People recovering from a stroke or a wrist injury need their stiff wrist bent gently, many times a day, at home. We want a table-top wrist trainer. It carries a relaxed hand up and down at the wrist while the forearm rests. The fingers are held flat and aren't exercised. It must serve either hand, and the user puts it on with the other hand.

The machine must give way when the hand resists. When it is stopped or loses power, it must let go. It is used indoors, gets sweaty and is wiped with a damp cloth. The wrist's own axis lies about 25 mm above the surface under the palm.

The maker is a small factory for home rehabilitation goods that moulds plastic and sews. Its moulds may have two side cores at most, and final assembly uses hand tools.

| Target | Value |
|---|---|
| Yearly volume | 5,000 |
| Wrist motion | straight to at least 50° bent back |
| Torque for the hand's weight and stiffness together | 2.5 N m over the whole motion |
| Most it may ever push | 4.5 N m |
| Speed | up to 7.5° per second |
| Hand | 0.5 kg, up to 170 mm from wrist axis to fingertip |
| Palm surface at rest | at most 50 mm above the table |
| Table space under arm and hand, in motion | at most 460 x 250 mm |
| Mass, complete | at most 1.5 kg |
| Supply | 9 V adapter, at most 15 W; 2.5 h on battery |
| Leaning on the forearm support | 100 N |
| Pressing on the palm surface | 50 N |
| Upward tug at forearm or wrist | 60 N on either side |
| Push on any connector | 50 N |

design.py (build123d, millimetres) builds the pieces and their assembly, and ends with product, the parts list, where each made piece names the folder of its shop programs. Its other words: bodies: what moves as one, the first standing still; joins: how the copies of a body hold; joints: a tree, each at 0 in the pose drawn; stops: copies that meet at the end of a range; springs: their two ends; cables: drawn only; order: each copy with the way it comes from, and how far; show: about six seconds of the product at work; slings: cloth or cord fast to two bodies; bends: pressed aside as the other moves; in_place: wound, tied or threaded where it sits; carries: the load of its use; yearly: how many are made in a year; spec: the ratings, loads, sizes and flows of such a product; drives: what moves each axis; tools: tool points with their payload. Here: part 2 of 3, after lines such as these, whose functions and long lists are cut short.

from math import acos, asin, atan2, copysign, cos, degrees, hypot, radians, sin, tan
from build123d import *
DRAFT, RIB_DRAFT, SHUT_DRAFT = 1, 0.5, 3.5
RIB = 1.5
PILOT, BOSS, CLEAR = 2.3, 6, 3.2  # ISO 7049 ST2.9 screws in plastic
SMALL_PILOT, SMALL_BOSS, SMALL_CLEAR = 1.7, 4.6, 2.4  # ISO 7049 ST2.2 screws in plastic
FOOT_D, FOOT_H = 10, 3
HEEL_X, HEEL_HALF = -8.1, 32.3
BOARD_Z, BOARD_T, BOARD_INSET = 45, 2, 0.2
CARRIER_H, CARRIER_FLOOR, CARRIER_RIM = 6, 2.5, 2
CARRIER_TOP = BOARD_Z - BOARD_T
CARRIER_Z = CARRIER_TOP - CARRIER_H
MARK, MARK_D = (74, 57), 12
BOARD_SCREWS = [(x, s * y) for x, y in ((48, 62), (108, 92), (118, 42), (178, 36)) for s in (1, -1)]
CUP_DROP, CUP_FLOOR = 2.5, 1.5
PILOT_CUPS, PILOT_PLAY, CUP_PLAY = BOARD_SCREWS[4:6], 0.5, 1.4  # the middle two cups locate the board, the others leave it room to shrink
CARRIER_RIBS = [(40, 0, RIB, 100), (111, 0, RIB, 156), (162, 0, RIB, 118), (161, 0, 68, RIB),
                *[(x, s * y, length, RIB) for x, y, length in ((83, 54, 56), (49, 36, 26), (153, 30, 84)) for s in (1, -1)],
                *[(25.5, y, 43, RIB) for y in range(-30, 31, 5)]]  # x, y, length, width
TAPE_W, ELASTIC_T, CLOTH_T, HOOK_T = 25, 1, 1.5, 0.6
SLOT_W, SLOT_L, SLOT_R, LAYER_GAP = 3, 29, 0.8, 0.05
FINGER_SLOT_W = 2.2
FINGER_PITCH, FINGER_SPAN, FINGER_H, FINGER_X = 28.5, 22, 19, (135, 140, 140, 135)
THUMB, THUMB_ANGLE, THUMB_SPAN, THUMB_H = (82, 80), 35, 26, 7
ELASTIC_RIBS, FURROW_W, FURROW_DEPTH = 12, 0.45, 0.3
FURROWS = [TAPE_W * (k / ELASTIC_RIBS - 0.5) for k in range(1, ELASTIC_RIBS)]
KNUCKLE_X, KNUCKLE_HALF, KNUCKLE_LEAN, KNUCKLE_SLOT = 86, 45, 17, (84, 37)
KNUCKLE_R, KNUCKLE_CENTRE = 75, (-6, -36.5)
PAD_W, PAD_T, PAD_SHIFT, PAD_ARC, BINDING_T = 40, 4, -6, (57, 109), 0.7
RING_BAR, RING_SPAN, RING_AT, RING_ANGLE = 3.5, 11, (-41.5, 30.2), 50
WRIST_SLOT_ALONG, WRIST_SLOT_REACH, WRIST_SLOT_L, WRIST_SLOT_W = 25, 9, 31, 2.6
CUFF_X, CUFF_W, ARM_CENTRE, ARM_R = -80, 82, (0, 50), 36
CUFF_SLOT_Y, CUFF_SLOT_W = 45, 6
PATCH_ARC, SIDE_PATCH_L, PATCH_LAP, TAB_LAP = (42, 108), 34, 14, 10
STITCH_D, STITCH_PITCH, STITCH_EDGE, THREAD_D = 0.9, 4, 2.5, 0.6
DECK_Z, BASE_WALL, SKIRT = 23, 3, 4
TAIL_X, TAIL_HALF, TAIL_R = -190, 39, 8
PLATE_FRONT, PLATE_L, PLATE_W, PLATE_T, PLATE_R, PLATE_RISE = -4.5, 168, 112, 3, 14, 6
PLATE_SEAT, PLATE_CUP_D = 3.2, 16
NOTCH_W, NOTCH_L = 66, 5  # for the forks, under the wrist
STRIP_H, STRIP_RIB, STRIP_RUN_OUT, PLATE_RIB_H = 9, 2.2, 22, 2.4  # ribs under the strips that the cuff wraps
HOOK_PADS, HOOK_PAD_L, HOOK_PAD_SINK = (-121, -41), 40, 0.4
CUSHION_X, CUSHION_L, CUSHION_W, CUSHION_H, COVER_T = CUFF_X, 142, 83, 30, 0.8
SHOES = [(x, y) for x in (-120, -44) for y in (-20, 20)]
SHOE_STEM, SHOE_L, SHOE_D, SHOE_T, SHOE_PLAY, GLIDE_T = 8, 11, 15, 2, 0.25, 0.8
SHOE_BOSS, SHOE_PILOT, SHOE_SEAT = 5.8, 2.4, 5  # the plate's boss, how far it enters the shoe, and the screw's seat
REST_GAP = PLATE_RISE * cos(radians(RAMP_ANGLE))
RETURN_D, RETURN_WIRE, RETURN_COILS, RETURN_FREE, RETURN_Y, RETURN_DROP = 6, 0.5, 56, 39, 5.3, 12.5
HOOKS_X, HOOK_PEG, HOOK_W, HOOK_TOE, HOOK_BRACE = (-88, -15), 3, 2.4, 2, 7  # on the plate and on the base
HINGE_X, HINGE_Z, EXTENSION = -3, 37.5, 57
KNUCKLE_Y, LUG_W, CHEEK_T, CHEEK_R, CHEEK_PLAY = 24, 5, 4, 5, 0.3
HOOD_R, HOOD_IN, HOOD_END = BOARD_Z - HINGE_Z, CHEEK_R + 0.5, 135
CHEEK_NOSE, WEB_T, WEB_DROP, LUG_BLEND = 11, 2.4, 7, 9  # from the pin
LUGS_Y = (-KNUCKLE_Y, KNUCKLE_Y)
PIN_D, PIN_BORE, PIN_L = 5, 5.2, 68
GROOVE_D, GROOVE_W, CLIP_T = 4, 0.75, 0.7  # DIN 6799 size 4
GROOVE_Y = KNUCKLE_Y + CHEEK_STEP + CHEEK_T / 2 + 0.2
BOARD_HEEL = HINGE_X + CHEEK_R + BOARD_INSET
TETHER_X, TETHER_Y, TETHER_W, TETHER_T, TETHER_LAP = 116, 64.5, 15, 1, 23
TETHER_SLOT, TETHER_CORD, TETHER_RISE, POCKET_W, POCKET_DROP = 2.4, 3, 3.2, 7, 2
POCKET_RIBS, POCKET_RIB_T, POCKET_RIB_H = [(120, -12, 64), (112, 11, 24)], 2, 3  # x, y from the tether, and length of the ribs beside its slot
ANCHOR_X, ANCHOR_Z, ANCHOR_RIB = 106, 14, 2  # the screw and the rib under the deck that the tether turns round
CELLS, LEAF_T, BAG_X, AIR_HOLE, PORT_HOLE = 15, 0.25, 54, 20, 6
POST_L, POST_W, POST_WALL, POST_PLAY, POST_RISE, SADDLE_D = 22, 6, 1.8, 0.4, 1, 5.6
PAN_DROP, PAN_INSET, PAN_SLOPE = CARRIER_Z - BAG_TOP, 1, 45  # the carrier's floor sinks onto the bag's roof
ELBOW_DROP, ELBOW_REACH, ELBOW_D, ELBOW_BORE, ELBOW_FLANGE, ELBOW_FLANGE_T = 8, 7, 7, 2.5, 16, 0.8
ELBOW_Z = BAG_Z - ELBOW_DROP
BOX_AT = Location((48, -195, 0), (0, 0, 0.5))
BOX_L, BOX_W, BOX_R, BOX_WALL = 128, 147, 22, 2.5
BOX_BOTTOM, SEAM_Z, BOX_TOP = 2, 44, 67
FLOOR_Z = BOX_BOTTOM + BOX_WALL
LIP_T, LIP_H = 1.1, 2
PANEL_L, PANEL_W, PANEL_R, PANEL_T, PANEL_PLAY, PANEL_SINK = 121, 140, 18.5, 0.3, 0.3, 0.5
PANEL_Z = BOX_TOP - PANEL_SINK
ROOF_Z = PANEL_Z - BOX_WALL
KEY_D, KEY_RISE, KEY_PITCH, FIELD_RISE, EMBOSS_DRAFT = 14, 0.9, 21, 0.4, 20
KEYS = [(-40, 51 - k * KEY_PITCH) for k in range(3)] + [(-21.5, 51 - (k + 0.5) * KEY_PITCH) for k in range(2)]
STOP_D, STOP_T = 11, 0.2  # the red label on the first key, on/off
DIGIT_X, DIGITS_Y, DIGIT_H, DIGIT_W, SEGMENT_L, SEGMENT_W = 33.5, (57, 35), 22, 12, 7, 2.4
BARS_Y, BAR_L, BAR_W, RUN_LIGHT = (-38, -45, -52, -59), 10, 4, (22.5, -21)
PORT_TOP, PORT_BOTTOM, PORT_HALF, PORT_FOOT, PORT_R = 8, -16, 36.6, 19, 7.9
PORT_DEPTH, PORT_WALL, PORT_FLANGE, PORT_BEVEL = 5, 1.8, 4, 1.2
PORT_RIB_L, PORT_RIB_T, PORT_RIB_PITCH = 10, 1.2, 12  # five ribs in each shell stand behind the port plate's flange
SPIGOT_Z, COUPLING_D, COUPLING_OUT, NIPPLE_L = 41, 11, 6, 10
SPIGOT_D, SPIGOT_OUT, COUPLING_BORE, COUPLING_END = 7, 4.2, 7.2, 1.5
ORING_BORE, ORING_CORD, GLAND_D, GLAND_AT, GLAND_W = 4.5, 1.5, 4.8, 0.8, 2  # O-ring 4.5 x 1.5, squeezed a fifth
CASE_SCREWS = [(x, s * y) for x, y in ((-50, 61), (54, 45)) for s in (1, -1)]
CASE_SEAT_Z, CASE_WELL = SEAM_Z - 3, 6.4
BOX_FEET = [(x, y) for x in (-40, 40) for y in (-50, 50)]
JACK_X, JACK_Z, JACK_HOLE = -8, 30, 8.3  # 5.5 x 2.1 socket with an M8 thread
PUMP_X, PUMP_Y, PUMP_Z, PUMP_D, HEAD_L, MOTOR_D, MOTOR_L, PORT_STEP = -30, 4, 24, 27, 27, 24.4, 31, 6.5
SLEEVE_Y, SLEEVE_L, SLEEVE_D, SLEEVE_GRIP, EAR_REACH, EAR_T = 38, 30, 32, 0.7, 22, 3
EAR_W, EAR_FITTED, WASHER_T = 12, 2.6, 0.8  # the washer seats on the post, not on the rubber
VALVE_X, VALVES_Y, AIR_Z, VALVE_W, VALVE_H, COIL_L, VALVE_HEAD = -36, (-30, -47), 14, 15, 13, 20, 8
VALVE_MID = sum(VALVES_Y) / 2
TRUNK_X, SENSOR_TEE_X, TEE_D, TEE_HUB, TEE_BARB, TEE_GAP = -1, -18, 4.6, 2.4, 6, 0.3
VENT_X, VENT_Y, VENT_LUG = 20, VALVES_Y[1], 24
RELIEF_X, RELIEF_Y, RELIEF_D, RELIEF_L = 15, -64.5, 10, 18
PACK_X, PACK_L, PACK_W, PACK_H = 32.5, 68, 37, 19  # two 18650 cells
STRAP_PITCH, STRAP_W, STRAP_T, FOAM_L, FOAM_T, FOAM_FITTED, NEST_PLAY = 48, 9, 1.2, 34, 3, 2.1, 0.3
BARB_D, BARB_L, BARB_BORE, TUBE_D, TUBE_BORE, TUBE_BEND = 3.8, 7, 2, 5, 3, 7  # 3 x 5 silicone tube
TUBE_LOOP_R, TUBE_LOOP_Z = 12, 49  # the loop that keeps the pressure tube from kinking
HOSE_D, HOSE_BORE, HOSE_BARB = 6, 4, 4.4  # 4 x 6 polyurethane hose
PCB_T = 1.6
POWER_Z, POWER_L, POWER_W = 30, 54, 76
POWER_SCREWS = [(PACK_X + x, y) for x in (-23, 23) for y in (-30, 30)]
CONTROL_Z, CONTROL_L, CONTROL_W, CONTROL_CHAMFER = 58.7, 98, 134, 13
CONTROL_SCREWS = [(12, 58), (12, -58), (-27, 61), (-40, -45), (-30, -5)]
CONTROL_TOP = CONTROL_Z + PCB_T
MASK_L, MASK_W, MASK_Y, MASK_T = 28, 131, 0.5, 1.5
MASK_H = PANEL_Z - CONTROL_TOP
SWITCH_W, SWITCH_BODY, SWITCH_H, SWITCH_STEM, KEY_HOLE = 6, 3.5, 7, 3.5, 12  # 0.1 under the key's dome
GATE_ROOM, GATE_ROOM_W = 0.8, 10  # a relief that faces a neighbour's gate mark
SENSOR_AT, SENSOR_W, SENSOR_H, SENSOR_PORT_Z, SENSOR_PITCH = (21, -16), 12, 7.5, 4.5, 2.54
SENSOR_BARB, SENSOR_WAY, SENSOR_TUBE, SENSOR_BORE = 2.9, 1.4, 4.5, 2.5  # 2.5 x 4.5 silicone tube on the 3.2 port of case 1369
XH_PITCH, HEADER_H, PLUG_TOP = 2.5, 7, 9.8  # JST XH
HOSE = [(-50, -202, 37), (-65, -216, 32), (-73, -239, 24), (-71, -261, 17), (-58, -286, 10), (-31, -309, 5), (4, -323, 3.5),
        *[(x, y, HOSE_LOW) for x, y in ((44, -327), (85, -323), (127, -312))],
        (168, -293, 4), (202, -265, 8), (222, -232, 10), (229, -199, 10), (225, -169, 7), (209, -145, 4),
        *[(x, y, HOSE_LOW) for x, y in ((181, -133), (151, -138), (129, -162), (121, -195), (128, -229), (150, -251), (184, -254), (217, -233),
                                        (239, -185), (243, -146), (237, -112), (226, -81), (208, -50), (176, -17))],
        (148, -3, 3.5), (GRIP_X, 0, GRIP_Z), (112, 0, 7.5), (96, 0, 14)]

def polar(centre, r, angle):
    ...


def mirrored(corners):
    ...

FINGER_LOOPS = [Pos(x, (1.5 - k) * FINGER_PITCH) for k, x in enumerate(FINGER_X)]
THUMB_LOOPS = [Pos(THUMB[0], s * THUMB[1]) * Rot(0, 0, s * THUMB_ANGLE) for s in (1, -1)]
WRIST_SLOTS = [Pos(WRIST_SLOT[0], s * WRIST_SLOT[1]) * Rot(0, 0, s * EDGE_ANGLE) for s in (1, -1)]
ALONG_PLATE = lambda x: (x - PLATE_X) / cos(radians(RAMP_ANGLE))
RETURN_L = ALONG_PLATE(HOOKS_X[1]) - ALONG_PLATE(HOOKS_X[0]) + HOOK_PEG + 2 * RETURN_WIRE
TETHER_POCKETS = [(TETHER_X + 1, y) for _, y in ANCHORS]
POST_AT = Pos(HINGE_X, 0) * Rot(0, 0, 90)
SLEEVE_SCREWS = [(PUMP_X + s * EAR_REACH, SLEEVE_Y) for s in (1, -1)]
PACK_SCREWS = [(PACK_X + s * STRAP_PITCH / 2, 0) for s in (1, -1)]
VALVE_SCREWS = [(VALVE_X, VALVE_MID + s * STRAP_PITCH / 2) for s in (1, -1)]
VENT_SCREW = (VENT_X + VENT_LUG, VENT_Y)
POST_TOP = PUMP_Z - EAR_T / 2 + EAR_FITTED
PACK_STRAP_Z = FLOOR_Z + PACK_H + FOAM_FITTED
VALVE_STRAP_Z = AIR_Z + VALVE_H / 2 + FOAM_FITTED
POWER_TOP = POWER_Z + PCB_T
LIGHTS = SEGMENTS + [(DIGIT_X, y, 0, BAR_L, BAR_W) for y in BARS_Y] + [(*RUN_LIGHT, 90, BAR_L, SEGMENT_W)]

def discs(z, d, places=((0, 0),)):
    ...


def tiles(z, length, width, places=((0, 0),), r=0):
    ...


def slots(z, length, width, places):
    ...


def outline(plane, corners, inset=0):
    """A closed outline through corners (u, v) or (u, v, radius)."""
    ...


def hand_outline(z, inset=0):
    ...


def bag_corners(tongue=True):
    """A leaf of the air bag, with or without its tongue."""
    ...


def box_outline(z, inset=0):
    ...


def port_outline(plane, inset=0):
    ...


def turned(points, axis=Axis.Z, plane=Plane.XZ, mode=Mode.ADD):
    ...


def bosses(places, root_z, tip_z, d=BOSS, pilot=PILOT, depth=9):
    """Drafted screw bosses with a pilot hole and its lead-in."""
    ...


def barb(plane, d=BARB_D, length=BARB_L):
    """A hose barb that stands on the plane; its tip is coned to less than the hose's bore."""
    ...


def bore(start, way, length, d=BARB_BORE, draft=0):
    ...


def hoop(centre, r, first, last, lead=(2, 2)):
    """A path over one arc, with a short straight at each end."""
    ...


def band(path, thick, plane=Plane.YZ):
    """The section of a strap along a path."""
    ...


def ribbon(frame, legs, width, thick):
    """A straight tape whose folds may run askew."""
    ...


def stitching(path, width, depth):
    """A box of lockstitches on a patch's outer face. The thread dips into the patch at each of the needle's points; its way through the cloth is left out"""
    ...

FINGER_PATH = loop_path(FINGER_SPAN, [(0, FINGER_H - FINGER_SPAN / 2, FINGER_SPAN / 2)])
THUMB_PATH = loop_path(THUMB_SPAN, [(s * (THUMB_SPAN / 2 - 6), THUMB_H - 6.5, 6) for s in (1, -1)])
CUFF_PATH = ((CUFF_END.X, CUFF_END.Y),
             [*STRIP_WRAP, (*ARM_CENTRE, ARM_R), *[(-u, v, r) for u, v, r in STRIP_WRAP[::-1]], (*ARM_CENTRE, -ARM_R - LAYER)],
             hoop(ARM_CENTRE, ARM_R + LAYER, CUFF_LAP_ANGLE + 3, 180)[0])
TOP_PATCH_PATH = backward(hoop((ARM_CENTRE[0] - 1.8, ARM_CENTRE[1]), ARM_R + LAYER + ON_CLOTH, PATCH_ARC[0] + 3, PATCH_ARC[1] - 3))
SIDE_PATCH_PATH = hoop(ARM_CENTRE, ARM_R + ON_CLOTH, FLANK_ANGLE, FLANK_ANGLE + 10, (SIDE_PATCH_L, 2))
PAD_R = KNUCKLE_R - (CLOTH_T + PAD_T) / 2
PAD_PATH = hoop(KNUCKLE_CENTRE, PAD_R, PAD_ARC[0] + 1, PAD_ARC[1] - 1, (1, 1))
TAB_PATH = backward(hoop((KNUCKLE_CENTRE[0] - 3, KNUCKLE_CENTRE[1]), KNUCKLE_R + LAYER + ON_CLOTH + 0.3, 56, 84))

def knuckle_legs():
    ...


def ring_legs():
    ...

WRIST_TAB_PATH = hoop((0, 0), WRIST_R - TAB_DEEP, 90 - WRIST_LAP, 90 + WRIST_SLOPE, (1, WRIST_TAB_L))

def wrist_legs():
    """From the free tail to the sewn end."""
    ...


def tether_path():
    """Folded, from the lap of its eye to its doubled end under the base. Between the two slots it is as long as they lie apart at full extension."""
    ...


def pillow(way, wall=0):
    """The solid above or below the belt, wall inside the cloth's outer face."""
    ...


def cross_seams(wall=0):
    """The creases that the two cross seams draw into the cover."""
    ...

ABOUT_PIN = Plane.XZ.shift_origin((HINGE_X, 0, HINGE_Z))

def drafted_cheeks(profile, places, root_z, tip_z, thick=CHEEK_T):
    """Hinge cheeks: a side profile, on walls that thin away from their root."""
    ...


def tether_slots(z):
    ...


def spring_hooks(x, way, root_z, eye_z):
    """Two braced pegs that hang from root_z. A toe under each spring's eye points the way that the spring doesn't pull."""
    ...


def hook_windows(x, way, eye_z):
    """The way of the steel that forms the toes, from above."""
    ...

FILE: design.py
def make_forearm_plate():
    middle, half = ALONG_PLATE(CUFF_X), CUFF_W / 2 + CUFF_SLOT_W / 2 + 1
    shoes = [(ALONG_PLATE(x), y) for x, y in SHOES]
    inner, outer = CUFF_SLOT_Y + CUFF_SLOT_W / 2 + 0.2, PLATE_W / 2 - 0.4
    end, side = PLATE_L / 2, PLATE_W / 2
    left = [(end - NOTCH_L, NOTCH_W / 2, 2), (end, NOTCH_W / 2, 2), (end, side, PLATE_R), (-end, side, PLATE_R)]
    with BuildPart() as plate:
        extrude(outline(Plane.XY.offset(-PLATE_T), [*left, *mirrored(left)]), amount=PLATE_T, taper=DRAFT)
        fillet(plate.faces().sort_by(Axis.Z)[-1].edges(), 1)
        extrude(slots(-PLATE_T, 2 * half, CUFF_SLOT_W, [(middle, s * CUFF_SLOT_Y) for s in (1, -1)]), amount=PLATE_T, taper=-DRAFT, mode=Mode.SUBTRACT)
        # Each strip beside a slot is a channel, tied to the plate by cross ribs at the slot's ends
        ties = [middle + s * (half + reach) for s in (1, -1) for reach in (2, 8)]
        with BuildPart():
            extrude(tiles(-PLATE_T, PLATE_L, STRIP_RIB, [(0, s * y) for s in (1, -1) for y in (inner + STRIP_RIB / 2, outer - STRIP_RIB / 2)]), amount=PLATE_T - STRIP_H, taper=DRAFT)
            extrude(outline(Plane.XZ, [(middle + s * reach, z) for s, reach, z in ((1, half + STRIP_RUN_OUT, -PLATE_T), (-1, half + STRIP_RUN_OUT, -PLATE_T),
                                                                                  (-1, half + 4, -STRIP_H), (1, half + 4, -STRIP_H))]), amount=PLATE_W, both=True, mode=Mode.INTERSECT)
        extrude(tiles(-PLATE_T, STRIP_RIB, 2 * outer - STRIP_RIB, [(x, 0) for x in ties]), amount=-PLATE_RIB_H, taper=DRAFT)
        extrude(tiles(-PLATE_T, PLATE_L - 24, STRIP_RIB, [(0, s * (TAIL_HALF - 3)) for s in (1, -1)]), amount=-PLATE_RIB_H, taper=DRAFT)
        # Cups with a boss that pilots each shoe, hooks for the springs, and recesses for the hook pads
        extrude(discs(-PLATE_T, PLATE_CUP_D, shoes), amount=PLATE_T + GLIDE_T - REST_GAP, taper=DRAFT)
        extrude(discs(-PLATE_SEAT, PLATE_CUP_D - 5, shoes), amount=PLATE_SEAT, taper=-DRAFT, mode=Mode.SUBTRACT)
        extrude(discs(-PLATE_SEAT, SHOE_BOSS, shoes), amount=PLATE_SEAT, taper=DRAFT)
        bosses(shoes, GLIDE_T - REST_GAP, GLIDE_T - REST_GAP - SHOE_PILOT, SHOE_BOSS, depth=REST_GAP + SHOE_PILOT)
        add(spring_hooks(ALONG_PLATE(HOOKS_X[0]), -1, -PLATE_T, -RETURN_DROP))
        add(hook_windows(ALONG_PLATE(HOOKS_X[0]), -1, -RETURN_DROP), mode=Mode.SUBTRACT)
        extrude(tiles(0, HOOK_PAD_L + 0.6, TAPE_W + 0.6, [(ALONG_PLATE(x), 0) for x in HOOK_PADS], 3.3), amount=-HOOK_PAD_SINK, mode=Mode.SUBTRACT)
    return plate.part


def make_shoe():
    """Its flats run in the slot and its flange under the deck. It sits on the plate's boss, and its screw passes through it from below"""
    flange, neck = -GLIDE_T - BASE_WALL - SHOE_PLAY, -GLIDE_T - 0.2
    with BuildPart() as shoe:
        extrude(discs(flange, SHOE_D), amount=-SHOE_T, taper=DRAFT)
        extrude(slots(flange, SHOE_L, SHOE_STEM, [(0, 0)]), amount=neck - flange, taper=RIB_DRAFT)
        extrude(discs(neck, SHOE_STEM - 0.1), amount=GLIDE_T + 0.1, taper=6)
        extrude(discs(-SHOE_PILOT, SHOE_BOSS + 0.1), amount=SHOE_PILOT, taper=-DRAFT, mode=Mode.SUBTRACT)
        extrude(discs(0, SHOE_BOSS + 0.8), amount=-0.4, taper=40, mode=Mode.SUBTRACT)
        extrude(discs(0, CLEAR), amount=-SHOE_SEAT, mode=Mode.SUBTRACT)
        extrude(discs(-SHOE_SEAT, BOSS + 0.2), amount=-SHOE_T, taper=-DRAFT, mode=Mode.SUBTRACT)
    return shoe.part


def make_return_spring():  # over its eyes
    with BuildPart() as spring:
        extrude(discs(0, RETURN_D), amount=RETURN_L)
        extrude(discs(0, RETURN_D - 2 * RETURN_WIRE), amount=RETURN_L, mode=Mode.SUBTRACT)
    return spring.part


def make_hook_pad():
    with BuildPart() as pad:
        extrude(tiles(0, HOOK_PAD_L, TAPE_W, r=3), amount=HOOK_T)
    return pad.part


def make_cushion_foam():
    with BuildPart() as foam:
        add([pillow(way, COVER_T) for way in (1, -1)])
        add(cross_seams(COVER_T), mode=Mode.SUBTRACT)
    return foam.part


def make_cushion_cover():
    with BuildPart() as cover:
        add(pillow(1).cut(*cross_seams()))
        add(pillow(1, COVER_T).cut(*cross_seams(COVER_T)), mode=Mode.SUBTRACT)
    return cover.part


def make_cushion_bottom():
    with BuildPart() as cloth:
        add(pillow(-1))
        add(pillow(-1, COVER_T), mode=Mode.SUBTRACT)
    return cloth.part


def make_cuff():
    with BuildPart() as cuff:
        extrude(band(CUFF_PATH, CLOTH_T), amount=CUFF_W / 2, both=True)
    return cuff.part


def make_top_patch():
    with BuildPart() as patch:
        extrude(band(TOP_PATCH_PATH, HOOK_T), amount=CUFF_W / 2, both=True)
    return patch.part


def make_side_patch():
    with BuildPart() as patch:
        extrude(band(SIDE_PATCH_PATH, HOOK_T), amount=CUFF_W / 2, both=True)
    return patch.part


def make_top_stitching():
    return stitching(TOP_PATCH_PATH, CUFF_W, PATCH_LAP)


def make_side_stitching():
    return stitching(SIDE_PATCH_PATH, CUFF_W, PATCH_LAP)


def make_carrier():
    floor, rim = CARRIER_Z + CARRIER_FLOOR, CARRIER_TOP - HINGE_Z
    with BuildPart() as carrier:
        extrude(hand_outline(CARRIER_TOP), amount=-CARRIER_H, taper=RIB_DRAFT)
        fillet(carrier.edges().group_by(Axis.Z)[0], 0.8)
        with BuildPart(mode=Mode.SUBTRACT):
            extrude(hand_outline(CARRIER_TOP, CARRIER_RIM), amount=floor - CARRIER_TOP, taper=DRAFT)
            extrude(tiles(floor, 2 * HOOD_R, 200, [(HINGE_X, 0)]), amount=CARRIER_H, taper=DRAFT, mode=Mode.SUBTRACT)
        # The pan that the air bag presses on, with the ribs led down into it
        extrude(outline(Plane.XY.offset(CARRIER_Z), bag_corners(False), -PAN_DROP), amount=-PAN_DROP, taper=PAN_SLOPE)
        with BuildPart(mode=Mode.SUBTRACT):
            extrude(outline(Plane.XY.offset(floor), bag_corners(False), PAN_INSET - PAN_DROP), amount=-PAN_DROP, taper=PAN_SLOPE)
            for x, y, length, width in CARRIER_RIBS:
                extrude(tiles(floor, length, width, [(x, y)]), amount=-PAN_DROP, taper=-DRAFT, mode=Mode.SUBTRACT)
        # Ribs, screw cups, and the hood with its hinge lugs
        for x, y, length, width in CARRIER_RIBS:
            extrude(tiles(floor, length, width, [(x, y)]), amount=CARRIER_TOP - floor, taper=DRAFT)
        extrude(slots(floor, WRIST_SLOT_L + 3, WRIST_SLOT_W + 3, WRIST_SLOTS), amount=CARRIER_TOP - floor, taper=DRAFT)
        extrude(slots(CARRIER_Z, WRIST_SLOT_L, WRIST_SLOT_W, WRIST_SLOTS), amount=CARRIER_H, taper=-RIB_DRAFT, mode=Mode.SUBTRACT)
        fillet(carrier.edges(Select.LAST).group_by(Axis.Z)[0], SLOT_R)
        # A pocket over a rounded slot for each tether's eye
        extrude(tiles(CARRIER_Z, POCKET_W + 4, TETHER_W + 8, TETHER_POCKETS, 1), amount=-POCKET_DROP, taper=DRAFT)
        for x, y, length in POCKET_RIBS:
            extrude(slots(CARRIER_Z, length, POCKET_RIB_T, [(x, s * (TETHER_Y + y)) for s in (1, -1)]), amount=-POCKET_RIB_H, taper=DRAFT)
        extrude(tiles(CARRIER_Z, POCKET_W, TETHER_W + 4, TETHER_POCKETS, 1), amount=CARRIER_H, taper=-DRAFT, mode=Mode.SUBTRACT)
        extrude(tether_slots(CARRIER_Z), amount=-POCKET_DROP, mode=Mode.SUBTRACT)
        fillet(carrier.edges(Select.LAST).group_by(Axis.Z)[0], SLOT_R)
        for places, play in ((PILOT_CUPS, PILOT_PLAY), ([at for at in BOARD_SCREWS if at not in PILOT_CUPS], CUP_PLAY)):
            extrude(discs(CARRIER_Z, SMALL_BOSS + play + 3.5, places), amount=-CUP_DROP, taper=DRAFT)
            extrude(discs(floor, SMALL_BOSS + play, places), amount=CUP_FLOOR - CUP_DROP - CARRIER_FLOOR, taper=2, mode=Mode.SUBTRACT)
            extrude(discs(floor, SMALL_CLEAR + play / 3, places), amount=-CARRIER_FLOOR - CUP_DROP, mode=Mode.SUBTRACT)
        with BuildPart():
            extrude(outline(ABOUT_PIN, [(CHEEK_R + 0.2, -1), (CHEEK_R, HOOD_R), (-HOOD_R, HOOD_R, HOOD_R), (-HOOD_R, -1)]), amount=60, both=True)
            extrude(hand_outline(BOARD_Z, BOARD_INSET), amount=-BOARD_T, taper=-DRAFT, mode=Mode.INTERSECT)
        edge = HEEL_X - HINGE_X
        with BuildSketch(ABOUT_PIN):
            Circle(HOOD_IN)
            Polygon((HOOD_IN, 0), polar((0, 0), HOOD_IN, HOOD_END), (edge - 1, rim + 0.7), (edge - 1, -HOOD_R), (HOOD_IN + 0.2, -HOOD_R), align=None)
        extrude(amount=60, both=True, mode=Mode.SUBTRACT)
        low = CARRIER_Z - HINGE_Z
        add(drafted_cheeks([(edge + 0.1, rim - 0.3), (edge + 0.2, -CHEEK_R, CHEEK_R - 0.3), (CHEEK_R / 2, -CHEEK_R, CHEEK_R), (LUG_BLEND, low, LUG_BLEND), (2 * LUG_BLEND, low),
                            (2 * LUG_BLEND, low + 1), (HOOD_IN + 0.2, low + 1), (HOOD_IN + 0.2, rim - 0.3), (0, HOOD_IN + 0.5)], LUGS_Y, BOARD_Z, DECK_Z, LUG_W))
        # Room for the hand board's gate mark
        extrude(tiles(CARRIER_TOP, 2 * GATE_ROOM, GATE_ROOM_W, [(BOARD_HEEL, 0)]), amount=BOARD_T, taper=-DRAFT, mode=Mode.SUBTRACT)
        bore((HINGE_X, -PIN_L / 2, HINGE_Z), (0, 1, 0), PIN_L, PIN_BORE)
    return carrier.part


def make_hand_board():
    with BuildPart() as board:
        extrude(hand_outline(BOARD_Z, BOARD_INSET), amount=-BOARD_T, taper=-DRAFT)
        fillet(board.edges().group_by(Axis.Z)[-1], 1)
        split(bisect_by=Plane((BOARD_HEEL, 0, BOARD_Z), z_dir=(1, 0, -tan(radians(DRAFT)))))  # it butts against the carrier's hood
        for places, span, width in ((FINGER_LOOPS, FINGER_SPAN, FINGER_SLOT_W), (THUMB_LOOPS, THUMB_SPAN, SLOT_W)):
            extrude(slots(CARRIER_TOP, SLOT_L, width, [at * Pos(0, s * span / 2) for at in places for s in (1, -1)]), amount=BOARD_T, taper=-2, mode=Mode.SUBTRACT)
        extrude(slots(CARRIER_TOP, WRIST_SLOT_L, WRIST_SLOT_W, WRIST_SLOTS), amount=BOARD_T, taper=-2, mode=Mode.SUBTRACT)
        extrude(slots(CARRIER_TOP, KNUCKLE_SLOT[1], SLOT_W + 0.5, [(KNUCKLE_SLOT[0], s * KNUCKLE_HALF) for s in (1, -1)]), amount=BOARD_T, taper=-2, mode=Mode.SUBTRACT)
        extrude(discs(BOARD_Z, MARK_D, [MARK, (MARK[0], -MARK[1])]), amount=-0.2, mode=Mode.SUBTRACT)
        bosses(BOARD_SCREWS, CARRIER_TOP, CARRIER_Z - CUP_DROP + CUP_FLOOR, SMALL_BOSS, SMALL_PILOT, 6.5)
    return board.part


def elastic_loop(path):
    """A length of woven elastic from the roll; the ribs are its weave."""
    start, wheels, end = path
    rise = (ELASTIC_T - FURROW_DEPTH) / 2
    skin = (start[0], start[1] - rise - 0.1), [(u, v, r + rise + 0.1) for u, v, r in wheels], (end[0], end[1] - rise - 0.1)
    with BuildPart() as loop:
        extrude(band(path, ELASTIC_T), amount=TAPE_W / 2, both=True)
        extrude([band(skin, FURROW_DEPTH + 0.2, Plane.YZ.offset(x - FURROW_W / 2)).face() for x in FURROWS], amount=FURROW_W, dir=(1, 0, 0), mode=Mode.SUBTRACT)
    return loop.part


def make_finger_loop():
    return elastic_loop(FINGER_PATH)


def make_thumb_loop():
    return elastic_loop(THUMB_PATH)


def make_wrist_tab():
    with BuildPart() as tab:
        extrude(band(WRIST_TAB_PATH, HOOK_T), amount=TAPE_W / 2, both=True)
    return tab.part


def make_tether():
    with BuildPart() as tether:
        extrude(band(tether_path(), TETHER_T), amount=TETHER_W / 2, both=True)
        extrude(discs(ANCHOR_Z, CLEAR, [(0, ANCHOR_X)]), amount=-3 * TETHER_T, mode=Mode.SUBTRACT)
    return tether.part


def make_tether_cord():
    with BuildPart() as cord:
        Cylinder(TETHER_CORD / 2, TETHER_W, rotation=(0, 90, 0))
    return cord.part


def make_wrist_strap():
    with BuildPart() as strap:
        ribbon(*wrist_legs(), TAPE_W, CLOTH_T)
    return strap.part


def make_knuckle_strap():
    with BuildPart() as strap:
        ribbon(*knuckle_legs(), TAPE_W, CLOTH_T)
    return strap.part


def make_ring_strap():
    with BuildPart() as strap:
        ribbon(*ring_legs(), TAPE_W, CLOTH_T)
    return strap.part


def make_strap_tab():
    with BuildPart() as tab:
        extrude(band(TAB_PATH, HOOK_T), amount=TAPE_W / 2, both=True)
    return tab.part


def make_tab_stitching():
    return stitching(TAB_PATH, TAPE_W, TAB_LAP)


def make_knuckle_pad():
    with BuildPart() as pad:
        extrude(band(PAD_PATH, PAD_T), amount=PAD_W / 2, both=True)
    return pad.part


def make_pad_binding():
    with BuildPart() as binding:
        extrude(band(hoop(KNUCKLE_CENTRE, PAD_R, PAD_ARC[0] + 1, PAD_ARC[1] - 1, (3, 3)), PAD_T + 2 * BINDING_T), amount=PAD_W / 2 + 2, both=True)
        fillet([e for e in binding.edges() if abs(abs(e.center().X) - PAD_W / 2 - 2) < 0.01], 2.4)
        extrude(band(hoop(KNUCKLE_CENTRE, PAD_R, PAD_ARC[0] + 4, PAD_ARC[1] - 4, (1, 1)), 2 * PAD_T), amount=PAD_W / 2 - 4, both=True, mode=Mode.SUBTRACT)
        extrude(band(PAD_PATH, PAD_T), amount=PAD_W / 2, both=True, mode=Mode.SUBTRACT)
        stitches = round(radians(PAD_ARC[1] - PAD_ARC[0]) * PAD_R / STITCH_PITCH)
        with Locations(*[Pos(s * (PAD_W / 2 - STITCH_EDGE), *KNUCKLE_CENTRE) * Rot(PAD_ARC[0] + (PAD_ARC[1] - PAD_ARC[0]) * k / stitches - 90, 0, 0) * Pos(0, 0, PAD_R + PAD_T / 2)
                         for s in (1, -1) for k in range(1, stitches)]):
            Cylinder(STITCH_D / 2, PAD_T / 2, mode=Mode.SUBTRACT)
    return binding.part


def make_hinge_pin():
    r, end, groove = PIN_D / 2, PIN_L / 2, GROOVE_D / 2
    half = [(r, GROOVE_Y), (groove, GROOVE_Y), (groove, GROOVE_Y + GROOVE_W), (r, GROOVE_Y + GROOVE_W), (r, end - 0.5), (r - 0.5, end), (0, end)]
    with BuildPart() as pin:
        turned([(x, -z) for x, z in half[::-1]] + half)
    return pin.part


def bag_leaf(hole, tongue=True):
    with BuildPart() as leaf:
        extrude(outline(Plane.XY, bag_corners(tongue)), amount=LEAF_T)
        if hole:
            extrude(discs(0, hole, [(BAG_X, 0)]), amount=LEAF_T, mode=Mode.SUBTRACT)
        if tongue:
            extrude(slots(0, POST_L + POST_PLAY, POST_W + POST_PLAY, [POST_AT]), amount=LEAF_T, mode=Mode.SUBTRACT)
    return leaf.part


def make_bag_floor():
    return bag_leaf(PORT_HOLE)


def make_bag_leaf():
    return bag_leaf(AIR_HOLE)


def make_bag_top_leaf():  # the top cell has no tongue, and stays with the carrier
    return bag_leaf(AIR_HOLE, False)


def make_bag_roof():
    return bag_leaf(0, False)


# Control box

PORT_PLANE = Plane((-BOX_L / 2, 0, SEAM_Z), (0, -1, 0), (-1, 0, 0))
JACK_AT = Location((JACK_X, (SEAM_Z - JACK_Z) * tan(radians(DRAFT)) - BOX_W / 2, JACK_Z), (90 + DRAFT, 0, 0))
FLANGE_BACK = BOX_WALL + 0.5 + PORT_WALL


def port_opening():
    """The bevelled opening round the port plate."""
    extrude(port_outline(PORT_PLANE.offset(1)), amount=-BOX_WALL - 2, mode=Mode.SUBTRACT)
    extrude(port_outline(PORT_PLANE.offset(0.1), -PORT_BEVEL), amount=-0.9, taper=50, mode=Mode.SUBTRACT)

def port_ribs(root_z, ribs):
    """Ribs that stand behind the port plate's flange, each with a lead-in and a round-bottomed notch: y, and the heights of its tip and of the flange's edge from the seam."""
    wall, back, end = (depth - BOX_L / 2 for depth in (BOX_WALL - 0.6, FLANGE_BACK + 0.15, BOX_WALL + PORT_RIB_L))
    way = 1 if root_z < SEAM_Z else -1
    found = []
    for y, tip, edge in ribs:
        tip, floor = SEAM_Z + tip, SEAM_Z + edge - way
        with BuildPart() as rib:
            extrude(tiles(tip, 4 * PORT_RIB_L, PORT_RIB_T, [(back, y)]), amount=root_z - tip, taper=-RIB_DRAFT)
            extrude(outline(Plane.XZ, [(wall, root_z), (end, root_z), (end - 0.7, tip), (back + 0.8, tip), (back + 0.1, tip - way), (back, floor, 1), (wall, floor)][::way]),
                    amount=PORT_HALF, both=True, mode=Mode.INTERSECT)
        found.append(rib.part)
    return found


def make_lower_shell():
    with BuildPart() as shell:
        extrude(box_outline(SEAM_Z), amount=BOX_BOTTOM - SEAM_Z, taper=DRAFT)
        fillet(shell.edges().group_by(Axis.Z)[0], 4)
        chamfer(shell.edges().group_by(Axis.Z)[-1], 0.3)
        extrude(box_outline(SEAM_Z, BOX_WALL - LIP_T), amount=LIP_H, taper=3)
        with BuildPart(mode=Mode.SUBTRACT) as room:
            extrude(box_outline(SEAM_Z, BOX_WALL), amount=FLOOR_Z - SEAM_Z, taper=DRAFT)
            fillet(room.edges().group_by(Axis.Z)[0], 1.5)
            extrude(box_outline(SEAM_Z, BOX_WALL), amount=LIP_H, taper=-DRAFT)
        port_opening()
        extrude(tiles(SEAM_Z, 10, 2 * PORT_HALF - 6, [(-BOX_L / 2, 0)]), amount=LIP_H, mode=Mode.SUBTRACT)
        # The outer two ribs stand behind the flange's slanted sides
        add(port_ribs(FLOOR_Z, [*[(k * PORT_RIB_PITCH, PORT_BOTTOM + 2, PORT_BOTTOM - PORT_FLANGE) for k in (-1, 0, 1)],
                                *[(k * PORT_RIB_PITCH, PORT_BOTTOM + 9, PORT_BOTTOM - 1) for k in (-2, 2)]]))
        # Screw towers, bosses, nests, air slots and foot recesses
        extrude(discs(SEAM_Z, CASE_WELL + 3.2, CASE_SCREWS), amount=FLOOR_Z - SEAM_Z, taper=-RIB_DRAFT)
        extrude(discs(CASE_SEAT_Z, CASE_WELL, CASE_SCREWS), amount=BOX_BOTTOM - CASE_SEAT_Z, taper=-RIB_DRAFT, mode=Mode.SUBTRACT)
        extrude(discs(SEAM_Z, BOSS + 0.7, CASE_SCREWS), amount=-1, taper=12, mode=Mode.SUBTRACT)
        extrude(discs(SEAM_Z, CLEAR, CASE_SCREWS), amount=CASE_SEAT_Z - SEAM_Z, mode=Mode.SUBTRACT)
        for s in (1, -1):
            extrude(tiles(PUMP_Z - EAR_T / 2, RIB, 3.5, [(x, y + s * (EAR_W - 3.5) / 2) for x, y in SLEEVE_SCREWS]), amount=FLOOR_Z + EAR_T / 2 - PUMP_Z, taper=-RIB_DRAFT)
        for places, top in ((SLEEVE_SCREWS, POST_TOP), (PACK_SCREWS, PACK_STRAP_Z), (VALVE_SCREWS, VALVE_STRAP_Z), (POWER_SCREWS, POWER_Z), ([VENT_SCREW], AIR_Z)):
            bosses(places, FLOOR_Z, top, depth=min(10, top - FLOOR_Z))
        extrude(tiles(FLOOR_Z, 24, RIB, [(PACK_X, s * (PACK_L / 2 + RIB / 2 + NEST_PLAY)) for s in (1, -1)]), amount=8, taper=DRAFT)
        extrude(tiles(FLOOR_Z, RIB, 10, [(PACK_X + s * (PACK_W / 2 + RIB / 2 + NEST_PLAY), y) for s in (1, -1) for y in (-15, 15)]), amount=12, taper=RIB_DRAFT)
        extrude(tiles(FLOOR_Z, RIB, 2 * VALVE_W + 4, [(VALVE_X + x, VALVE_MID) for x in (-8, 8)]), amount=AIR_Z - VALVE_H / 2 - FLOOR_Z, taper=DRAFT)
        extrude(tiles(FLOOR_Z, 20, RIB, [(VALVE_X, VALVE_MID + k * (VALVES_Y[0] - VALVES_Y[1])) for k in (-1, 0, 1)]), amount=8, taper=RIB_DRAFT)
        extrude(tiles(FLOOR_Z, RIB, 8, [(VALVE_X + s * ((COIL_L + VALVE_HEAD + RIB) / 2 + NEST_PLAY), y) for s in (1, -1) for y in VALVES_Y]), amount=5.5, taper=RIB_DRAFT)
        extrude(tiles(FLOOR_Z, RIB, VALVE_W - 3, [(VENT_X + x, VENT_Y) for x in (3, COIL_L - 3)]), amount=AIR_Z - VALVE_H / 2 - FLOOR_Z, taper=DRAFT)
        extrude(tiles(FLOOR_Z, RIB, 8, [(RELIEF_X + RELIEF_L / 2, RELIEF_Y)]), amount=AIR_Z - RELIEF_D / 2 - FLOOR_Z, taper=DRAFT)
        extrude(slots(FLOOR_Z, 24, 2, [(PUMP_X, 8 + 5 * k) for k in range(6)]), amount=-BOX_WALL, taper=2, mode=Mode.SUBTRACT)
        extrude(discs(BOX_BOTTOM, FOOT_D + 0.6, BOX_FEET), amount=FOOT_H - BOX_BOTTOM, taper=5, mode=Mode.SUBTRACT)
        bore((JACK_X, -BOX_W / 2, JACK_Z), (0, 1, 0), 2 * BOX_WALL, JACK_HOLE)
    return shell.part


def make_upper_shell():
    with BuildPart() as shell:
        extrude(box_outline(SEAM_Z), amount=BOX_TOP - SEAM_Z, taper=DRAFT)
        fillet(shell.edges().group_by(Axis.Z)[-1], 2)
        with BuildPart(mode=Mode.SUBTRACT) as room:
            extrude(box_outline(SEAM_Z, BOX_WALL), amount=ROOF_Z - SEAM_Z, taper=DRAFT)
            fillet(room.edges().group_by(Axis.Z)[-1], 1)
        extrude(box_outline(SEAM_Z, BOX_WALL - LIP_T - 0.2), amount=LIP_H + 0.3, taper=3, mode=Mode.SUBTRACT)
        extrude(tiles(PANEL_Z, PANEL_L + 2 * PANEL_PLAY, PANEL_W + 2 * PANEL_PLAY, r=PANEL_R + PANEL_PLAY), amount=PANEL_SINK, taper=-2, mode=Mode.SUBTRACT)
        port_opening()
        add(port_ribs(ROOF_Z, [(k * PORT_RIB_PITCH, PORT_TOP - 2, PORT_TOP + PORT_FLANGE) for k in range(-2, 3)]))
        # Openings for the light mask, its gate mark and the keys, and bosses
        extrude(tiles(PANEL_Z, MASK_L + 0.4, MASK_W + 0.4, [(DIGIT_X, MASK_Y)], 2.2), amount=-BOX_WALL, taper=-2, mode=Mode.SUBTRACT)
        extrude(tiles(PANEL_Z, 2 * GATE_ROOM + 0.4, GATE_ROOM_W, [(DIGIT_X + MASK_L / 2, 0)]), amount=-BOX_WALL, taper=-2, mode=Mode.SUBTRACT)
        extrude(discs(PANEL_Z, KEY_HOLE, KEYS), amount=-BOX_WALL, taper=-2, mode=Mode.SUBTRACT)
        bosses(CASE_SCREWS, ROOF_Z, SEAM_Z - 1)
        bosses(CONTROL_SCREWS, ROOF_Z, CONTROL_TOP, SMALL_BOSS, SMALL_PILOT, 5.4)
    return shell.part


def make_port_plate():
    at = lambda z: Plane.XY.offset(z)
    spigot = [(0, SPIGOT_Z - SEAM_Z)]
    back = -PORT_DEPTH - PORT_WALL
    with BuildPart() as port:
        extrude(port_outline(at(-FLANGE_BACK), -PORT_FLANGE), amount=PORT_WALL)
        extrude(port_outline(at(PORT_WALL - FLANGE_BACK), 0.2), amount=1.4)
        extrude(port_outline(at(-2), 2.4), amount=2.2, taper=3)
        extrude(port_outline(at(-FLANGE_BACK), 2.6), amount=back + FLANGE_BACK, taper=3)
        extrude(port_outline(at(0.2), 4.2), amount=-PORT_DEPTH - 0.2, taper=4, mode=Mode.SUBTRACT)
        fillet(port.edges().group_by(Axis.Z)[-1], 0.6)
        # The spigot under the hose coupling, with the O-ring's groove, and a barb on the inside
        r, nipple, gland = SPIGOT_D / 2, BARB_D / 2, GLAND_AT + GLAND_W
        turned([(0, back - BARB_L), (nipple - 0.45, back - BARB_L), (nipple - 0.05, back - BARB_L + 1.5), (nipple, back), (r, back), (r, -PORT_DEPTH), (r - 0.05, GLAND_AT),
                (GLAND_D / 2, GLAND_AT), (GLAND_D / 2, gland), (r - 0.05, gland), (r - 0.07, SPIGOT_OUT - 0.5), (r - 0.55, SPIGOT_OUT), (0, SPIGOT_OUT)],
               Axis((*spigot[0], 0), (0, 0, 1)), Plane.XZ.offset(SEAM_Z - SPIGOT_Z))
        for z in (back - BARB_L, SPIGOT_OUT):
            extrude(discs(-PORT_DEPTH, BARB_BORE - 0.1, spigot), amount=z + PORT_DEPTH, taper=-RIB_DRAFT, mode=Mode.SUBTRACT)
    return port.part


def make_hose_coupling():
    """It stays on the hose, and pushes over the port's O-ring with a few newtons."""
    length = PORT_DEPTH + COUPLING_OUT
    with BuildPart() as coupling:
        extrude(discs(0, COUPLING_D), amount=length, taper=DRAFT)
        fillet(coupling.edges().group_by(Axis.Z)[-1], 0.8)
        barb(Plane.XY.offset(length), HOSE_BARB, NIPPLE_L)
        extrude(discs(0, COUPLING_BORE), amount=length - COUPLING_END, mode=Mode.SUBTRACT)
        extrude(discs(0, COUPLING_BORE + 1), amount=1.2, taper=25, mode=Mode.SUBTRACT)
        extrude(discs(length + NIPPLE_L, BARB_BORE), amount=-NIPPLE_L - COUPLING_END, taper=-RIB_DRAFT, mode=Mode.SUBTRACT)
    return coupling.part


def light_windows(z, grow=0):
    with BuildSketch(Plane.XY.offset(z)) as sketch:
        for x, y, turn, length, width in LIGHTS:
            with Locations(Location((x, y), turn)):
                RectangleRounded(length + 2 * grow, width + 2 * grow, 1 + grow)
    return sketch.sketch


def embosses(z, inset=0):
    """The five pillow keys and the display's fields, as they stand on the film at z."""
    with BuildPart() as raised:
        extrude(discs(z, KEY_D - 2 * inset, KEYS), amount=KEY_RISE, taper=EMBOSS_DRAFT)
        fillet(raised.edges().group_by(Axis.Z)[-1], 1 - inset)
        extrude(light_windows(z, 0.2 - inset), amount=FIELD_RISE, taper=EMBOSS_DRAFT)
    return raised.part


def make_panel():
    """A dead-front film. A finger presses a key's dome down onto its switch, and the lights shine through the fields."""
    with BuildPart() as panel:
        extrude(tiles(0, PANEL_L, PANEL_W, r=PANEL_R), amount=PANEL_T)
        add(embosses(PANEL_T))
        add(embosses(0, PANEL_T / 2), mode=Mode.SUBTRACT)
    return panel.part


def make_light_mask():
    plate = MASK_H - MASK_T
    with BuildPart() as mask:
        extrude(tiles(plate, MASK_L, MASK_W, [(DIGIT_X, MASK_Y)], 2), amount=MASK_T)
        extrude(tiles(plate, DIGIT_H + SEGMENT_W + 2.6, DIGIT_W + SEGMENT_W + 2.6, [(DIGIT_X, y) for y in DIGITS_Y], 3), amount=-plate, taper=RIB_DRAFT)
        extrude(tiles(plate, 5.6, 6.6, [(DIGIT_X + s * DIGIT_H / 4, y) for y in DIGITS_Y for s in (1, -1)], 1), amount=-plate, taper=-RIB_DRAFT, mode=Mode.SUBTRACT)
        extrude(tiles(plate, BAR_L + 3, BARS_Y[0] - BARS_Y[-1] + BAR_W + 3, [(DIGIT_X, (BARS_Y[0] + BARS_Y[-1]) / 2)], 2), amount=-plate, taper=RIB_DRAFT)
        extrude(tiles(plate, SEGMENT_W + 2.6, BAR_L + 2.6, [RUN_LIGHT], 2), amount=-plate, taper=RIB_DRAFT)
        extrude(light_windows(MASK_H), amount=-MASK_H, taper=-RIB_DRAFT, mode=Mode.SUBTRACT)
    return mask.part


def control_corners():
    x, y, c = CONTROL_L / 2, CONTROL_W / 2, CONTROL_CHAMFER
    return [(x, 3 - y), (x, y - 3), (x - 3, y), (c - x, y), (-x, y - c), (-x, c - y), (c - x, -y), (x - 3, -y)]


def make_control_board():
    with BuildPart() as board:
        extrude(outline(Plane.XY, control_corners()), amount=PCB_T)
        extrude(discs(0, SMALL_CLEAR + 0.3, CONTROL_SCREWS), amount=PCB_T, mode=Mode.SUBTRACT)
    return board.part


def make_power_board():
    with BuildPart() as board:
        extrude(tiles(0, POWER_L, POWER_W, [(PACK_X, 0)]), amount=PCB_T)
        extrude(discs(0, CLEAR, POWER_SCREWS), amount=PCB_T, mode=Mode.SUBTRACT)
    return board.part


def make_pump_sleeve():
    step = PUMP_Y + HEAD_L - SLEEVE_Y
    with BuildPart() as sleeve:
        with BuildSketch(Plane.XZ):
            Circle(SLEEVE_D / 2)
        extrude(amount=SLEEVE_L / 2, both=True)
        extrude(slots(0, 2 * EAR_REACH + EAR_W, EAR_W, [(0, 0)]), amount=EAR_T / 2, both=True)
        bore((0, -SLEEVE_L / 2, 0), (0, 1, 0), SLEEVE_L, MOTOR_D - SLEEVE_GRIP)
        bore((0, step, 0), (0, -1, 0), SLEEVE_L, PUMP_D - SLEEVE_GRIP)
        extrude(discs(0, BOSS + 0.1, [(EAR_REACH, 0), (-EAR_REACH, 0)]), amount=EAR_T, both=True, mode=Mode.SUBTRACT)
    return sleeve.part


def make_clamp_bar():
    with BuildPart() as bar:
        extrude(tiles(0, STRAP_W, STRAP_PITCH + STRAP_W, r=2), amount=STRAP_T)
        extrude(discs(0, CLEAR, [(0, s * STRAP_PITCH / 2) for s in (1, -1)]), amount=STRAP_T, mode=Mode.SUBTRACT)
    return bar.part


def make_foam_pad():
    with BuildPart() as pad:
        extrude(tiles(0, STRAP_W, FOAM_L, r=1), amount=FOAM_T)
    return pad.part


# Bought parts

def tapping_screw(d, length, head, high):
    with BuildPart() as screw:
        turned([(0, -length), (d / 10, -length), (d / 2, 0.8 * d - length), (d / 2, 0), (head / 2, 0), (head / 2, 0.55 * high), (head / 3, high), (0, high)])
        for turn in (0, 90):
            extrude(tiles(high, head / 2, d / 4.5, [Rot(0, 0, turn)]), amount=-0.65 * high, mode=Mode.SUBTRACT)
    return screw.part


def make_screw():
    return tapping_screw(2.9, 9.5, 5.5, 2.4)


def make_small_screw():
    return tapping_screw(2.2, 6.5, 4.2, 1.8)


def make_glide():
    with BuildPart() as glide:
        turned([(SHOE_STEM / 2 + 0.1, 0), (SHOE_D / 2, 0), (SHOE_D / 2, GLIDE_T), (SHOE_STEM / 2 + 0.1, GLIDE_T)])
    return glide.part


def make_o_ring():
    with BuildPart() as ring:
        Torus((ORING_BORE + ORING_CORD) / 2, ORING_CORD / 2)
    return ring.part


def make_washer():
    with BuildPart() as washer:
        turned([(1.6, 0), (4.5, 0), (4.5, WASHER_T), (1.6, WASHER_T)])
    return washer.part


def make_clip():
    with BuildPart() as clip:
        with BuildSketch():
            Circle(4.5)
            Circle(GROOVE_D / 2, mode=Mode.SUBTRACT)
            Polygon((0, -1.65), (5, -2.2), (5, 2.2), (0, 1.65), align=None, mode=Mode.SUBTRACT)
        extrude(amount=CLIP_T)
    return clip.part


def make_foot():
    with BuildPart() as foot:
        turned([(0, -FOOT_H), (4.2, -FOOT_H), (FOOT_D / 2, -2), (FOOT_D / 2, 0), (0, 0)])
    return foot.part


def make_strap_ring():
    with BuildPart() as ring:
        path = tiles(0, TAPE_W + RING_BAR + 3.5, RING_SPAN, r=3).wire()
        with BuildSketch(Plane(path @ 0, z_dir=path % 0)):
            Circle(RING_BAR / 2)
        sweep(path=path)
    return ring.part


def make_elbow():
    """Its flange lies under z = 0, and its barb points along x."""
    r = ELBOW_D / 2
    with BuildPart() as elbow:
        turned([(0, -ELBOW_DROP - r), (r, -ELBOW_DROP - r), (r, -ELBOW_FLANGE_T), (ELBOW_FLANGE / 2, -ELBOW_FLANGE_T), (ELBOW_FLANGE / 2, 0), (0, 0)])
        with BuildSketch(Plane((0, 0, -ELBOW_DROP), z_dir=(1, 0, 0))):
            Circle(HOSE_D / 2)
        extrude(amount=ELBOW_REACH)
        barb(Plane((ELBOW_REACH, 0, -ELBOW_DROP), z_dir=(1, 0, 0)), HOSE_BARB, NIPPLE_L)
        bore((0, 0, 0), (0, 0, -1), ELBOW_DROP + ELBOW_BORE / 2 + 0.3, HOSE_BORE)
        bore((0, 0, -ELBOW_DROP), (1, 0, 0), ELBOW_REACH + NIPPLE_L, ELBOW_BORE)
    return elbow.part


def fitting(*branches):
    """A barbed fitting: its run lies along y, and its branches along x."""
    ways = [(0, 1, 0), (0, -1, 0), *[(s, 0, 0) for s in branches]]
    with BuildPart() as part:
        Box(TEE_D, TEE_D, TEE_D)
        chamfer(part.edges(), 0.4)
        for way in ways:
            barb(Plane(Vector(way) * TEE_HUB, z_dir=way), length=TEE_BARB)
        bore((0, -TEE_HUB - TEE_BARB, 0), (0, 1, 0), 2 * (TEE_HUB + TEE_BARB))
        for s in branches:
            bore((0, 0, 0), (s, 0, 0), TEE_HUB + TEE_BARB, BARB_BORE - 0.2)
    return part.part


def make_tee():
    return fitting(-1)


def make_cross():
    return fitting(-1, 1)


def make_stop_mark():
    with BuildPart() as mark:
        extrude(discs(0, STOP_D), amount=STOP_T)
    return mark.part


def make_key_switch():
    with BuildPart() as switch:
        extrude(tiles(0, SWITCH_W, SWITCH_W), amount=SWITCH_BODY)
        extrude(tiles(0, 1.5, 0.7, [(x * (SWITCH_W + 1.5) / 2, y * 2.25) for x in (1, -1) for y in (1, -1)]), amount=0.3)
        extrude(discs(SWITCH_BODY, SWITCH_STEM), amount=SWITCH_H - SWITCH_BODY, taper=3)
    return switch.part


def make_socket():
    with BuildPart() as socket:
        turned([(0, -9), (3.25, -9), (3.25, -8), (4, -8), (4, 0), (5, 0), (5, 1.5), (4.5, 2), (2.9, 2), (2.9, -7), (1, -7), (1, 0.5), (0, 0.5)])
        extrude(tiles(-9, 0.5, 2.5, [(-2, 0), (2, 0)]), amount=-4)
    return socket.part


def make_socket_nut():
    with BuildPart() as nut:
        with BuildSketch():
            RegularPolygon(6.5, 6, major_radius=False)
            Circle(4, mode=Mode.SUBTRACT)
        extrude(amount=4)
    return nut.part


def make_pump_head():
    """Port head, three-cup diaphragm block and drive housing, along y from the port face."""
    r = PUMP_D / 2
    with BuildPart() as head:
        turned([(0, 0), (r - 1, 0), (r, 1), (r, 6), (r - 0.4, 6), (r - 0.4, 7), (r, 7), (r, 13), (r - 0.4, 13), (r - 0.4, 13.6), (r, 13.6), (r, HEAD_L), (0, HEAD_L)], Axis.Y, Plane.XY)
        for s in (1, -1):
            barb(Plane((s * PORT_STEP, 0, 0), z_dir=(0, -1, 0)))
            bore((s * PORT_STEP, -BARB_L, 0), (0, 1, 0), BARB_L + 5)
        bore((-PORT_STEP, 4, 0), (1, 0, 0), 2 * PORT_STEP, 1.8)
    return head.part


def make_pump_motor():
    r, end = MOTOR_D / 2, HEAD_L + MOTOR_L
    with BuildPart() as motor:
        turned([(0, HEAD_L), (r, HEAD_L), (r, end - 1), (r - 1, end), (3.2, end), (3.2, end + 1.5), (0, end + 1.5)], Axis.Y, Plane.XY)
        with Locations((0, end + 1.5, 8), (0, end + 1.5, -8)):
            Box(2, 3, 0.5)
    return motor.part


def make_valve():
    """Common port on top of the plastic head, normally closed port at +x, normally open port at -x."""
    end = (COIL_L + VALVE_HEAD) / 2
    with BuildPart() as valve:
        with Locations((-VALVE_HEAD / 2, 0, 0)):
            Box(COIL_L, VALVE_W, VALVE_H)
            with Locations((0, VALVE_W / 2, 0), (0, -VALVE_W / 2, 0)):
                Box(COIL_L - 3, 3, VALVE_H - 2.4, mode=Mode.SUBTRACT)
        with Locations((end - VALVE_HEAD / 2, 0, 0)):
            Box(VALVE_HEAD, VALVE_W - 2, VALVE_H)
        for s in (1, -1):
            barb(Plane((s * end, 0, 0), z_dir=(s, 0, 0)), length=BARB_L - 1)
        barb(Plane((end - VALVE_HEAD / 2, 0, VALVE_H / 2)))
        bore((-end - BARB_L, 0, 0), (1, 0, 0), 2 * (end + BARB_L))
        bore((end - VALVE_HEAD / 2, 0, 0), (0, 0, 1), VALVE_H + BARB_L, BARB_BORE - 0.2)
    return valve.part


def make_vent_valve():
    """One port at -x, open to the air round the plunger until the coil is on, and a fixing lug at +x."""
    with BuildPart() as valve:
        with Locations((COIL_L / 2, 0, 0)):
            Box(COIL_L, VALVE_W, VALVE_H)
            with Locations((0, VALVE_W / 2, 0), (0, -VALVE_W / 2, 0)):
                Box(COIL_L - 3, 3, VALVE_H - 2.4, mode=Mode.SUBTRACT)
        extrude(slots(0, 2 * (VENT_LUG + 3.5 - COIL_L), 7, [(COIL_L, 0)]), amount=1)
        extrude(discs(0, CLEAR, [(VENT_LUG, 0)]), amount=1, mode=Mode.SUBTRACT)
        barb(Plane((0, 0, 0), z_dir=(-1, 0, 0)), length=BARB_L - 1)
        bore((-BARB_L, 0, 0), (1, 0, 0), BARB_L + 3)
    return valve.part


def make_relief_valve():
    r = RELIEF_D / 2
    with BuildPart() as valve:
        turned([(0, 0), (0, r - 1), (1, r), (RELIEF_L - 4, r), (RELIEF_L - 4, r - 1), (RELIEF_L, r - 1), (RELIEF_L, 0)], Axis.X, Plane.XY)
        barb(Plane((0, 0, 0), z_dir=(-1, 0, 0)))
        bore((-BARB_L, 0, 0), (1, 0, 0), BARB_L + 3)
        bore((RELIEF_L, 0, 0), (-1, 0, 0), 3)
    return valve.part


def make_sensor():
    with BuildPart() as sensor:
        extrude(tiles(0, SENSOR_W, SENSOR_W, r=1), amount=SENSOR_H)
        extrude(tiles(0, 1, 3, [((k - 1.5) * SENSOR_PITCH, s * (SENSOR_W / 2 + 1.5)) for k in range(4) for s in (1, -1)]), amount=0.3)
        barb(Plane((-SENSOR_W / 2, 0, SENSOR_PORT_Z), z_dir=(-1, 0, 0)), SENSOR_BARB)
        bore((-SENSOR_W / 2 - BARB_L, 0, SENSOR_PORT_Z), (1, 0, 0), BARB_L + 3, SENSOR_WAY)
    return sensor.part


def make_battery():
    with BuildPart() as pack:
        with BuildSketch(Plane.XZ):
            with Locations((0, PACK_H / 2)):
                SlotOverall(PACK_W, PACK_H)
        extrude(amount=PACK_L / 2, both=True)
        fillet(pack.faces().filter_by(Axis.Y).edges(), 1)
    return pack.part


def header(ways):
    length = (ways - 1) * XH_PITCH + 4.9
    with BuildPart() as part:
        extrude(tiles(0, length, 5.75), amount=HEADER_H)
        extrude(tiles(2, length - 1.6, 4.2), amount=HEADER_H, mode=Mode.SUBTRACT)
        extrude(tiles(3, 1.2, 2, [(0, -2.5)]), amount=HEADER_H, mode=Mode.SUBTRACT)
    return part.part


def plug(ways):
    length = (ways - 1) * XH_PITCH + 3.3
    with BuildPart() as part:
        extrude(tiles(2, length, 4.24), amount=PLUG_TOP - 2)
        extrude(tiles(PLUG_TOP - 1, length + 1.5, 4.2), amount=1)
        extrude(tiles(3.5, 1, 1.2, [(0, -2.2)]), amount=PLUG_TOP - 3.5)
        extrude(tiles(PLUG_TOP, 1.7, 2, [((k - (ways - 1) / 2) * XH_PITCH, 0) for k in range(ways)]), amount=-0.5, mode=Mode.SUBTRACT)
    return part.part


def tubing(path, d, hole, stretches, grip):
    """A tube along a path, stretched where it sits on its two barbs."""
    with BuildPart() as tube:
        with BuildSketch(Plane(path @ 0, z_dir=path % 0)):
            Circle(d / 2)
            Circle(hole / 2, mode=Mode.SUBTRACT)
        sweep(path=path)
        for end, way, stretch in zip((path @ 0, path @ 1), (path % 0, -(path % 1)), stretches):
            seat = Plane(end, z_dir=way)
            axis, plane = Axis(end, way), Plane(end, seat.x_dir, -seat.y_dir)
            turned([(hole / 2 + 0.2, 0), (d / 2 + 0.8 * stretch, 0), (d / 2 + 0.8 * stretch, grip - 1), (d / 2 - 0.1, grip + 0.8), (hole / 2 + 0.2, grip + 0.8)], axis, plane)
            turned([(0, 0), (hole / 2 + stretch, 0), (hole / 2 + stretch, grip), (hole / 2 - 0.1, grip + 0.5), (0, grip + 0.5)], axis, plane, Mode.SUBTRACT)
    return tube.part


def air_tube(*points, d=TUBE_D, hole=TUBE_BORE, stretches=(0.25, 0.25), grip=BARB_L - 1, bend=TUBE_BEND):
    with BuildLine() as path:
        FilletPolyline(*points, radius=bend) if len(points) > 2 else Line(*points)
    return tubing(path.wire(), d, hole, stretches, grip)


VALVE_END = VALVE_X + (COIL_L + VALVE_HEAD) / 2
TUBE_TOP, ON_TEE = 39.5, TEE_HUB + TEE_GAP


def pump_tube(side, y, top=TUBE_TOP, bend=TUBE_BEND, by=()):
    x, port, turn = PUMP_X + side * PORT_STEP, VALVE_X + side * COIL_L / 2, PUMP_Y - 15
    level = [(x, PUMP_Y - 1), (x, turn), *by]
    return air_tube(*[(*at, PUMP_Z) for at in level], (*level[-1], top), (port, y, top), (port, y, AIR_Z + VALVE_H / 2 + 1), bend=bend)


def make_pressure_tube():
    """It runs past its valve, rises over the tees, and comes back down onto the port in one open loop."""
    return pump_tube(1, VALVES_Y[0], TUBE_LOOP_Z, TUBE_LOOP_R, [(TRUNK_X, VALVE_MID)])


def make_suction_tube():
    return pump_tube(-1, VALVES_Y[1])


def make_valve_tube():
    return air_tube((VALVE_END + 0.5, 0, AIR_Z), (TRUNK_X - ON_TEE, 0, AIR_Z))


def make_link_tube():
    return air_tube((TRUNK_X, VALVES_Y[1] + ON_TEE, AIR_Z), (TRUNK_X, VALVES_Y[0] - ON_TEE, AIR_Z), grip=TEE_BARB - 1)


def make_riser_tube():
    return air_tube((TRUNK_X, VALVES_Y[0] + ON_TEE, AIR_Z), (TRUNK_X, 0, AIR_Z), (TRUNK_X, 0, SPIGOT_Z), (SENSOR_TEE_X + ON_TEE, 0, SPIGOT_Z))


def make_outlet_tube():
    return air_tube((SENSOR_TEE_X - ON_TEE, 0, SPIGOT_Z), (PORT_DEPTH + PORT_WALL + 1 - BOX_L / 2, 0, SPIGOT_Z))


def make_sensor_tube():
    y, z = SENSOR_AT[1], POWER_TOP + SENSOR_PORT_Z
    return air_tube((SENSOR_TEE_X, -ON_TEE, SPIGOT_Z), (SENSOR_TEE_X, y, SPIGOT_Z), (TRUNK_X, y, z), (SENSOR_AT[0] - SENSOR_W / 2 - 1, y, z),
                    d=SENSOR_TUBE, hole=SENSOR_BORE, stretches=(0.5, 0.1), grip=TEE_BARB - 0.6)


def make_relief_tube():
    return air_tube((TRUNK_X, VALVES_Y[1] - ON_TEE, AIR_Z), (TRUNK_X, RELIEF_Y, AIR_Z), (RELIEF_X - 1, RELIEF_Y, AIR_Z))


def in_box(*point):
    return (BOX_AT * Pos(*point)).position


def box_way(*way):
    return in_box(*way) - in_box(0, 0, 0)


def make_hose():
    grip, straight = NIPPLE_L - 0.5, (0, 6, 12)
    start, out = in_box(-BOX_L / 2 - COUPLING_OUT - 0.5, 0, SPIGOT_Z), box_way(-1, 0, 0)
    end = Vector(BAG_X + ELBOW_REACH + 0.5, 0, ELBOW_Z)
    with BuildLine() as path:
        Spline(*(start + out * s for s in straight), *HOSE, *(end + Vector(s, 0, 0) for s in straight[::-1]), tangents=(out, (-1, 0, 0)))
    return tubing(path.wire(), HOSE_D, HOSE_BORE, (0.15, 0.15), grip)


DOWN = Rot(180, 0, 0)
ON_BOARD = Pos(0, 0, BOARD_Z)
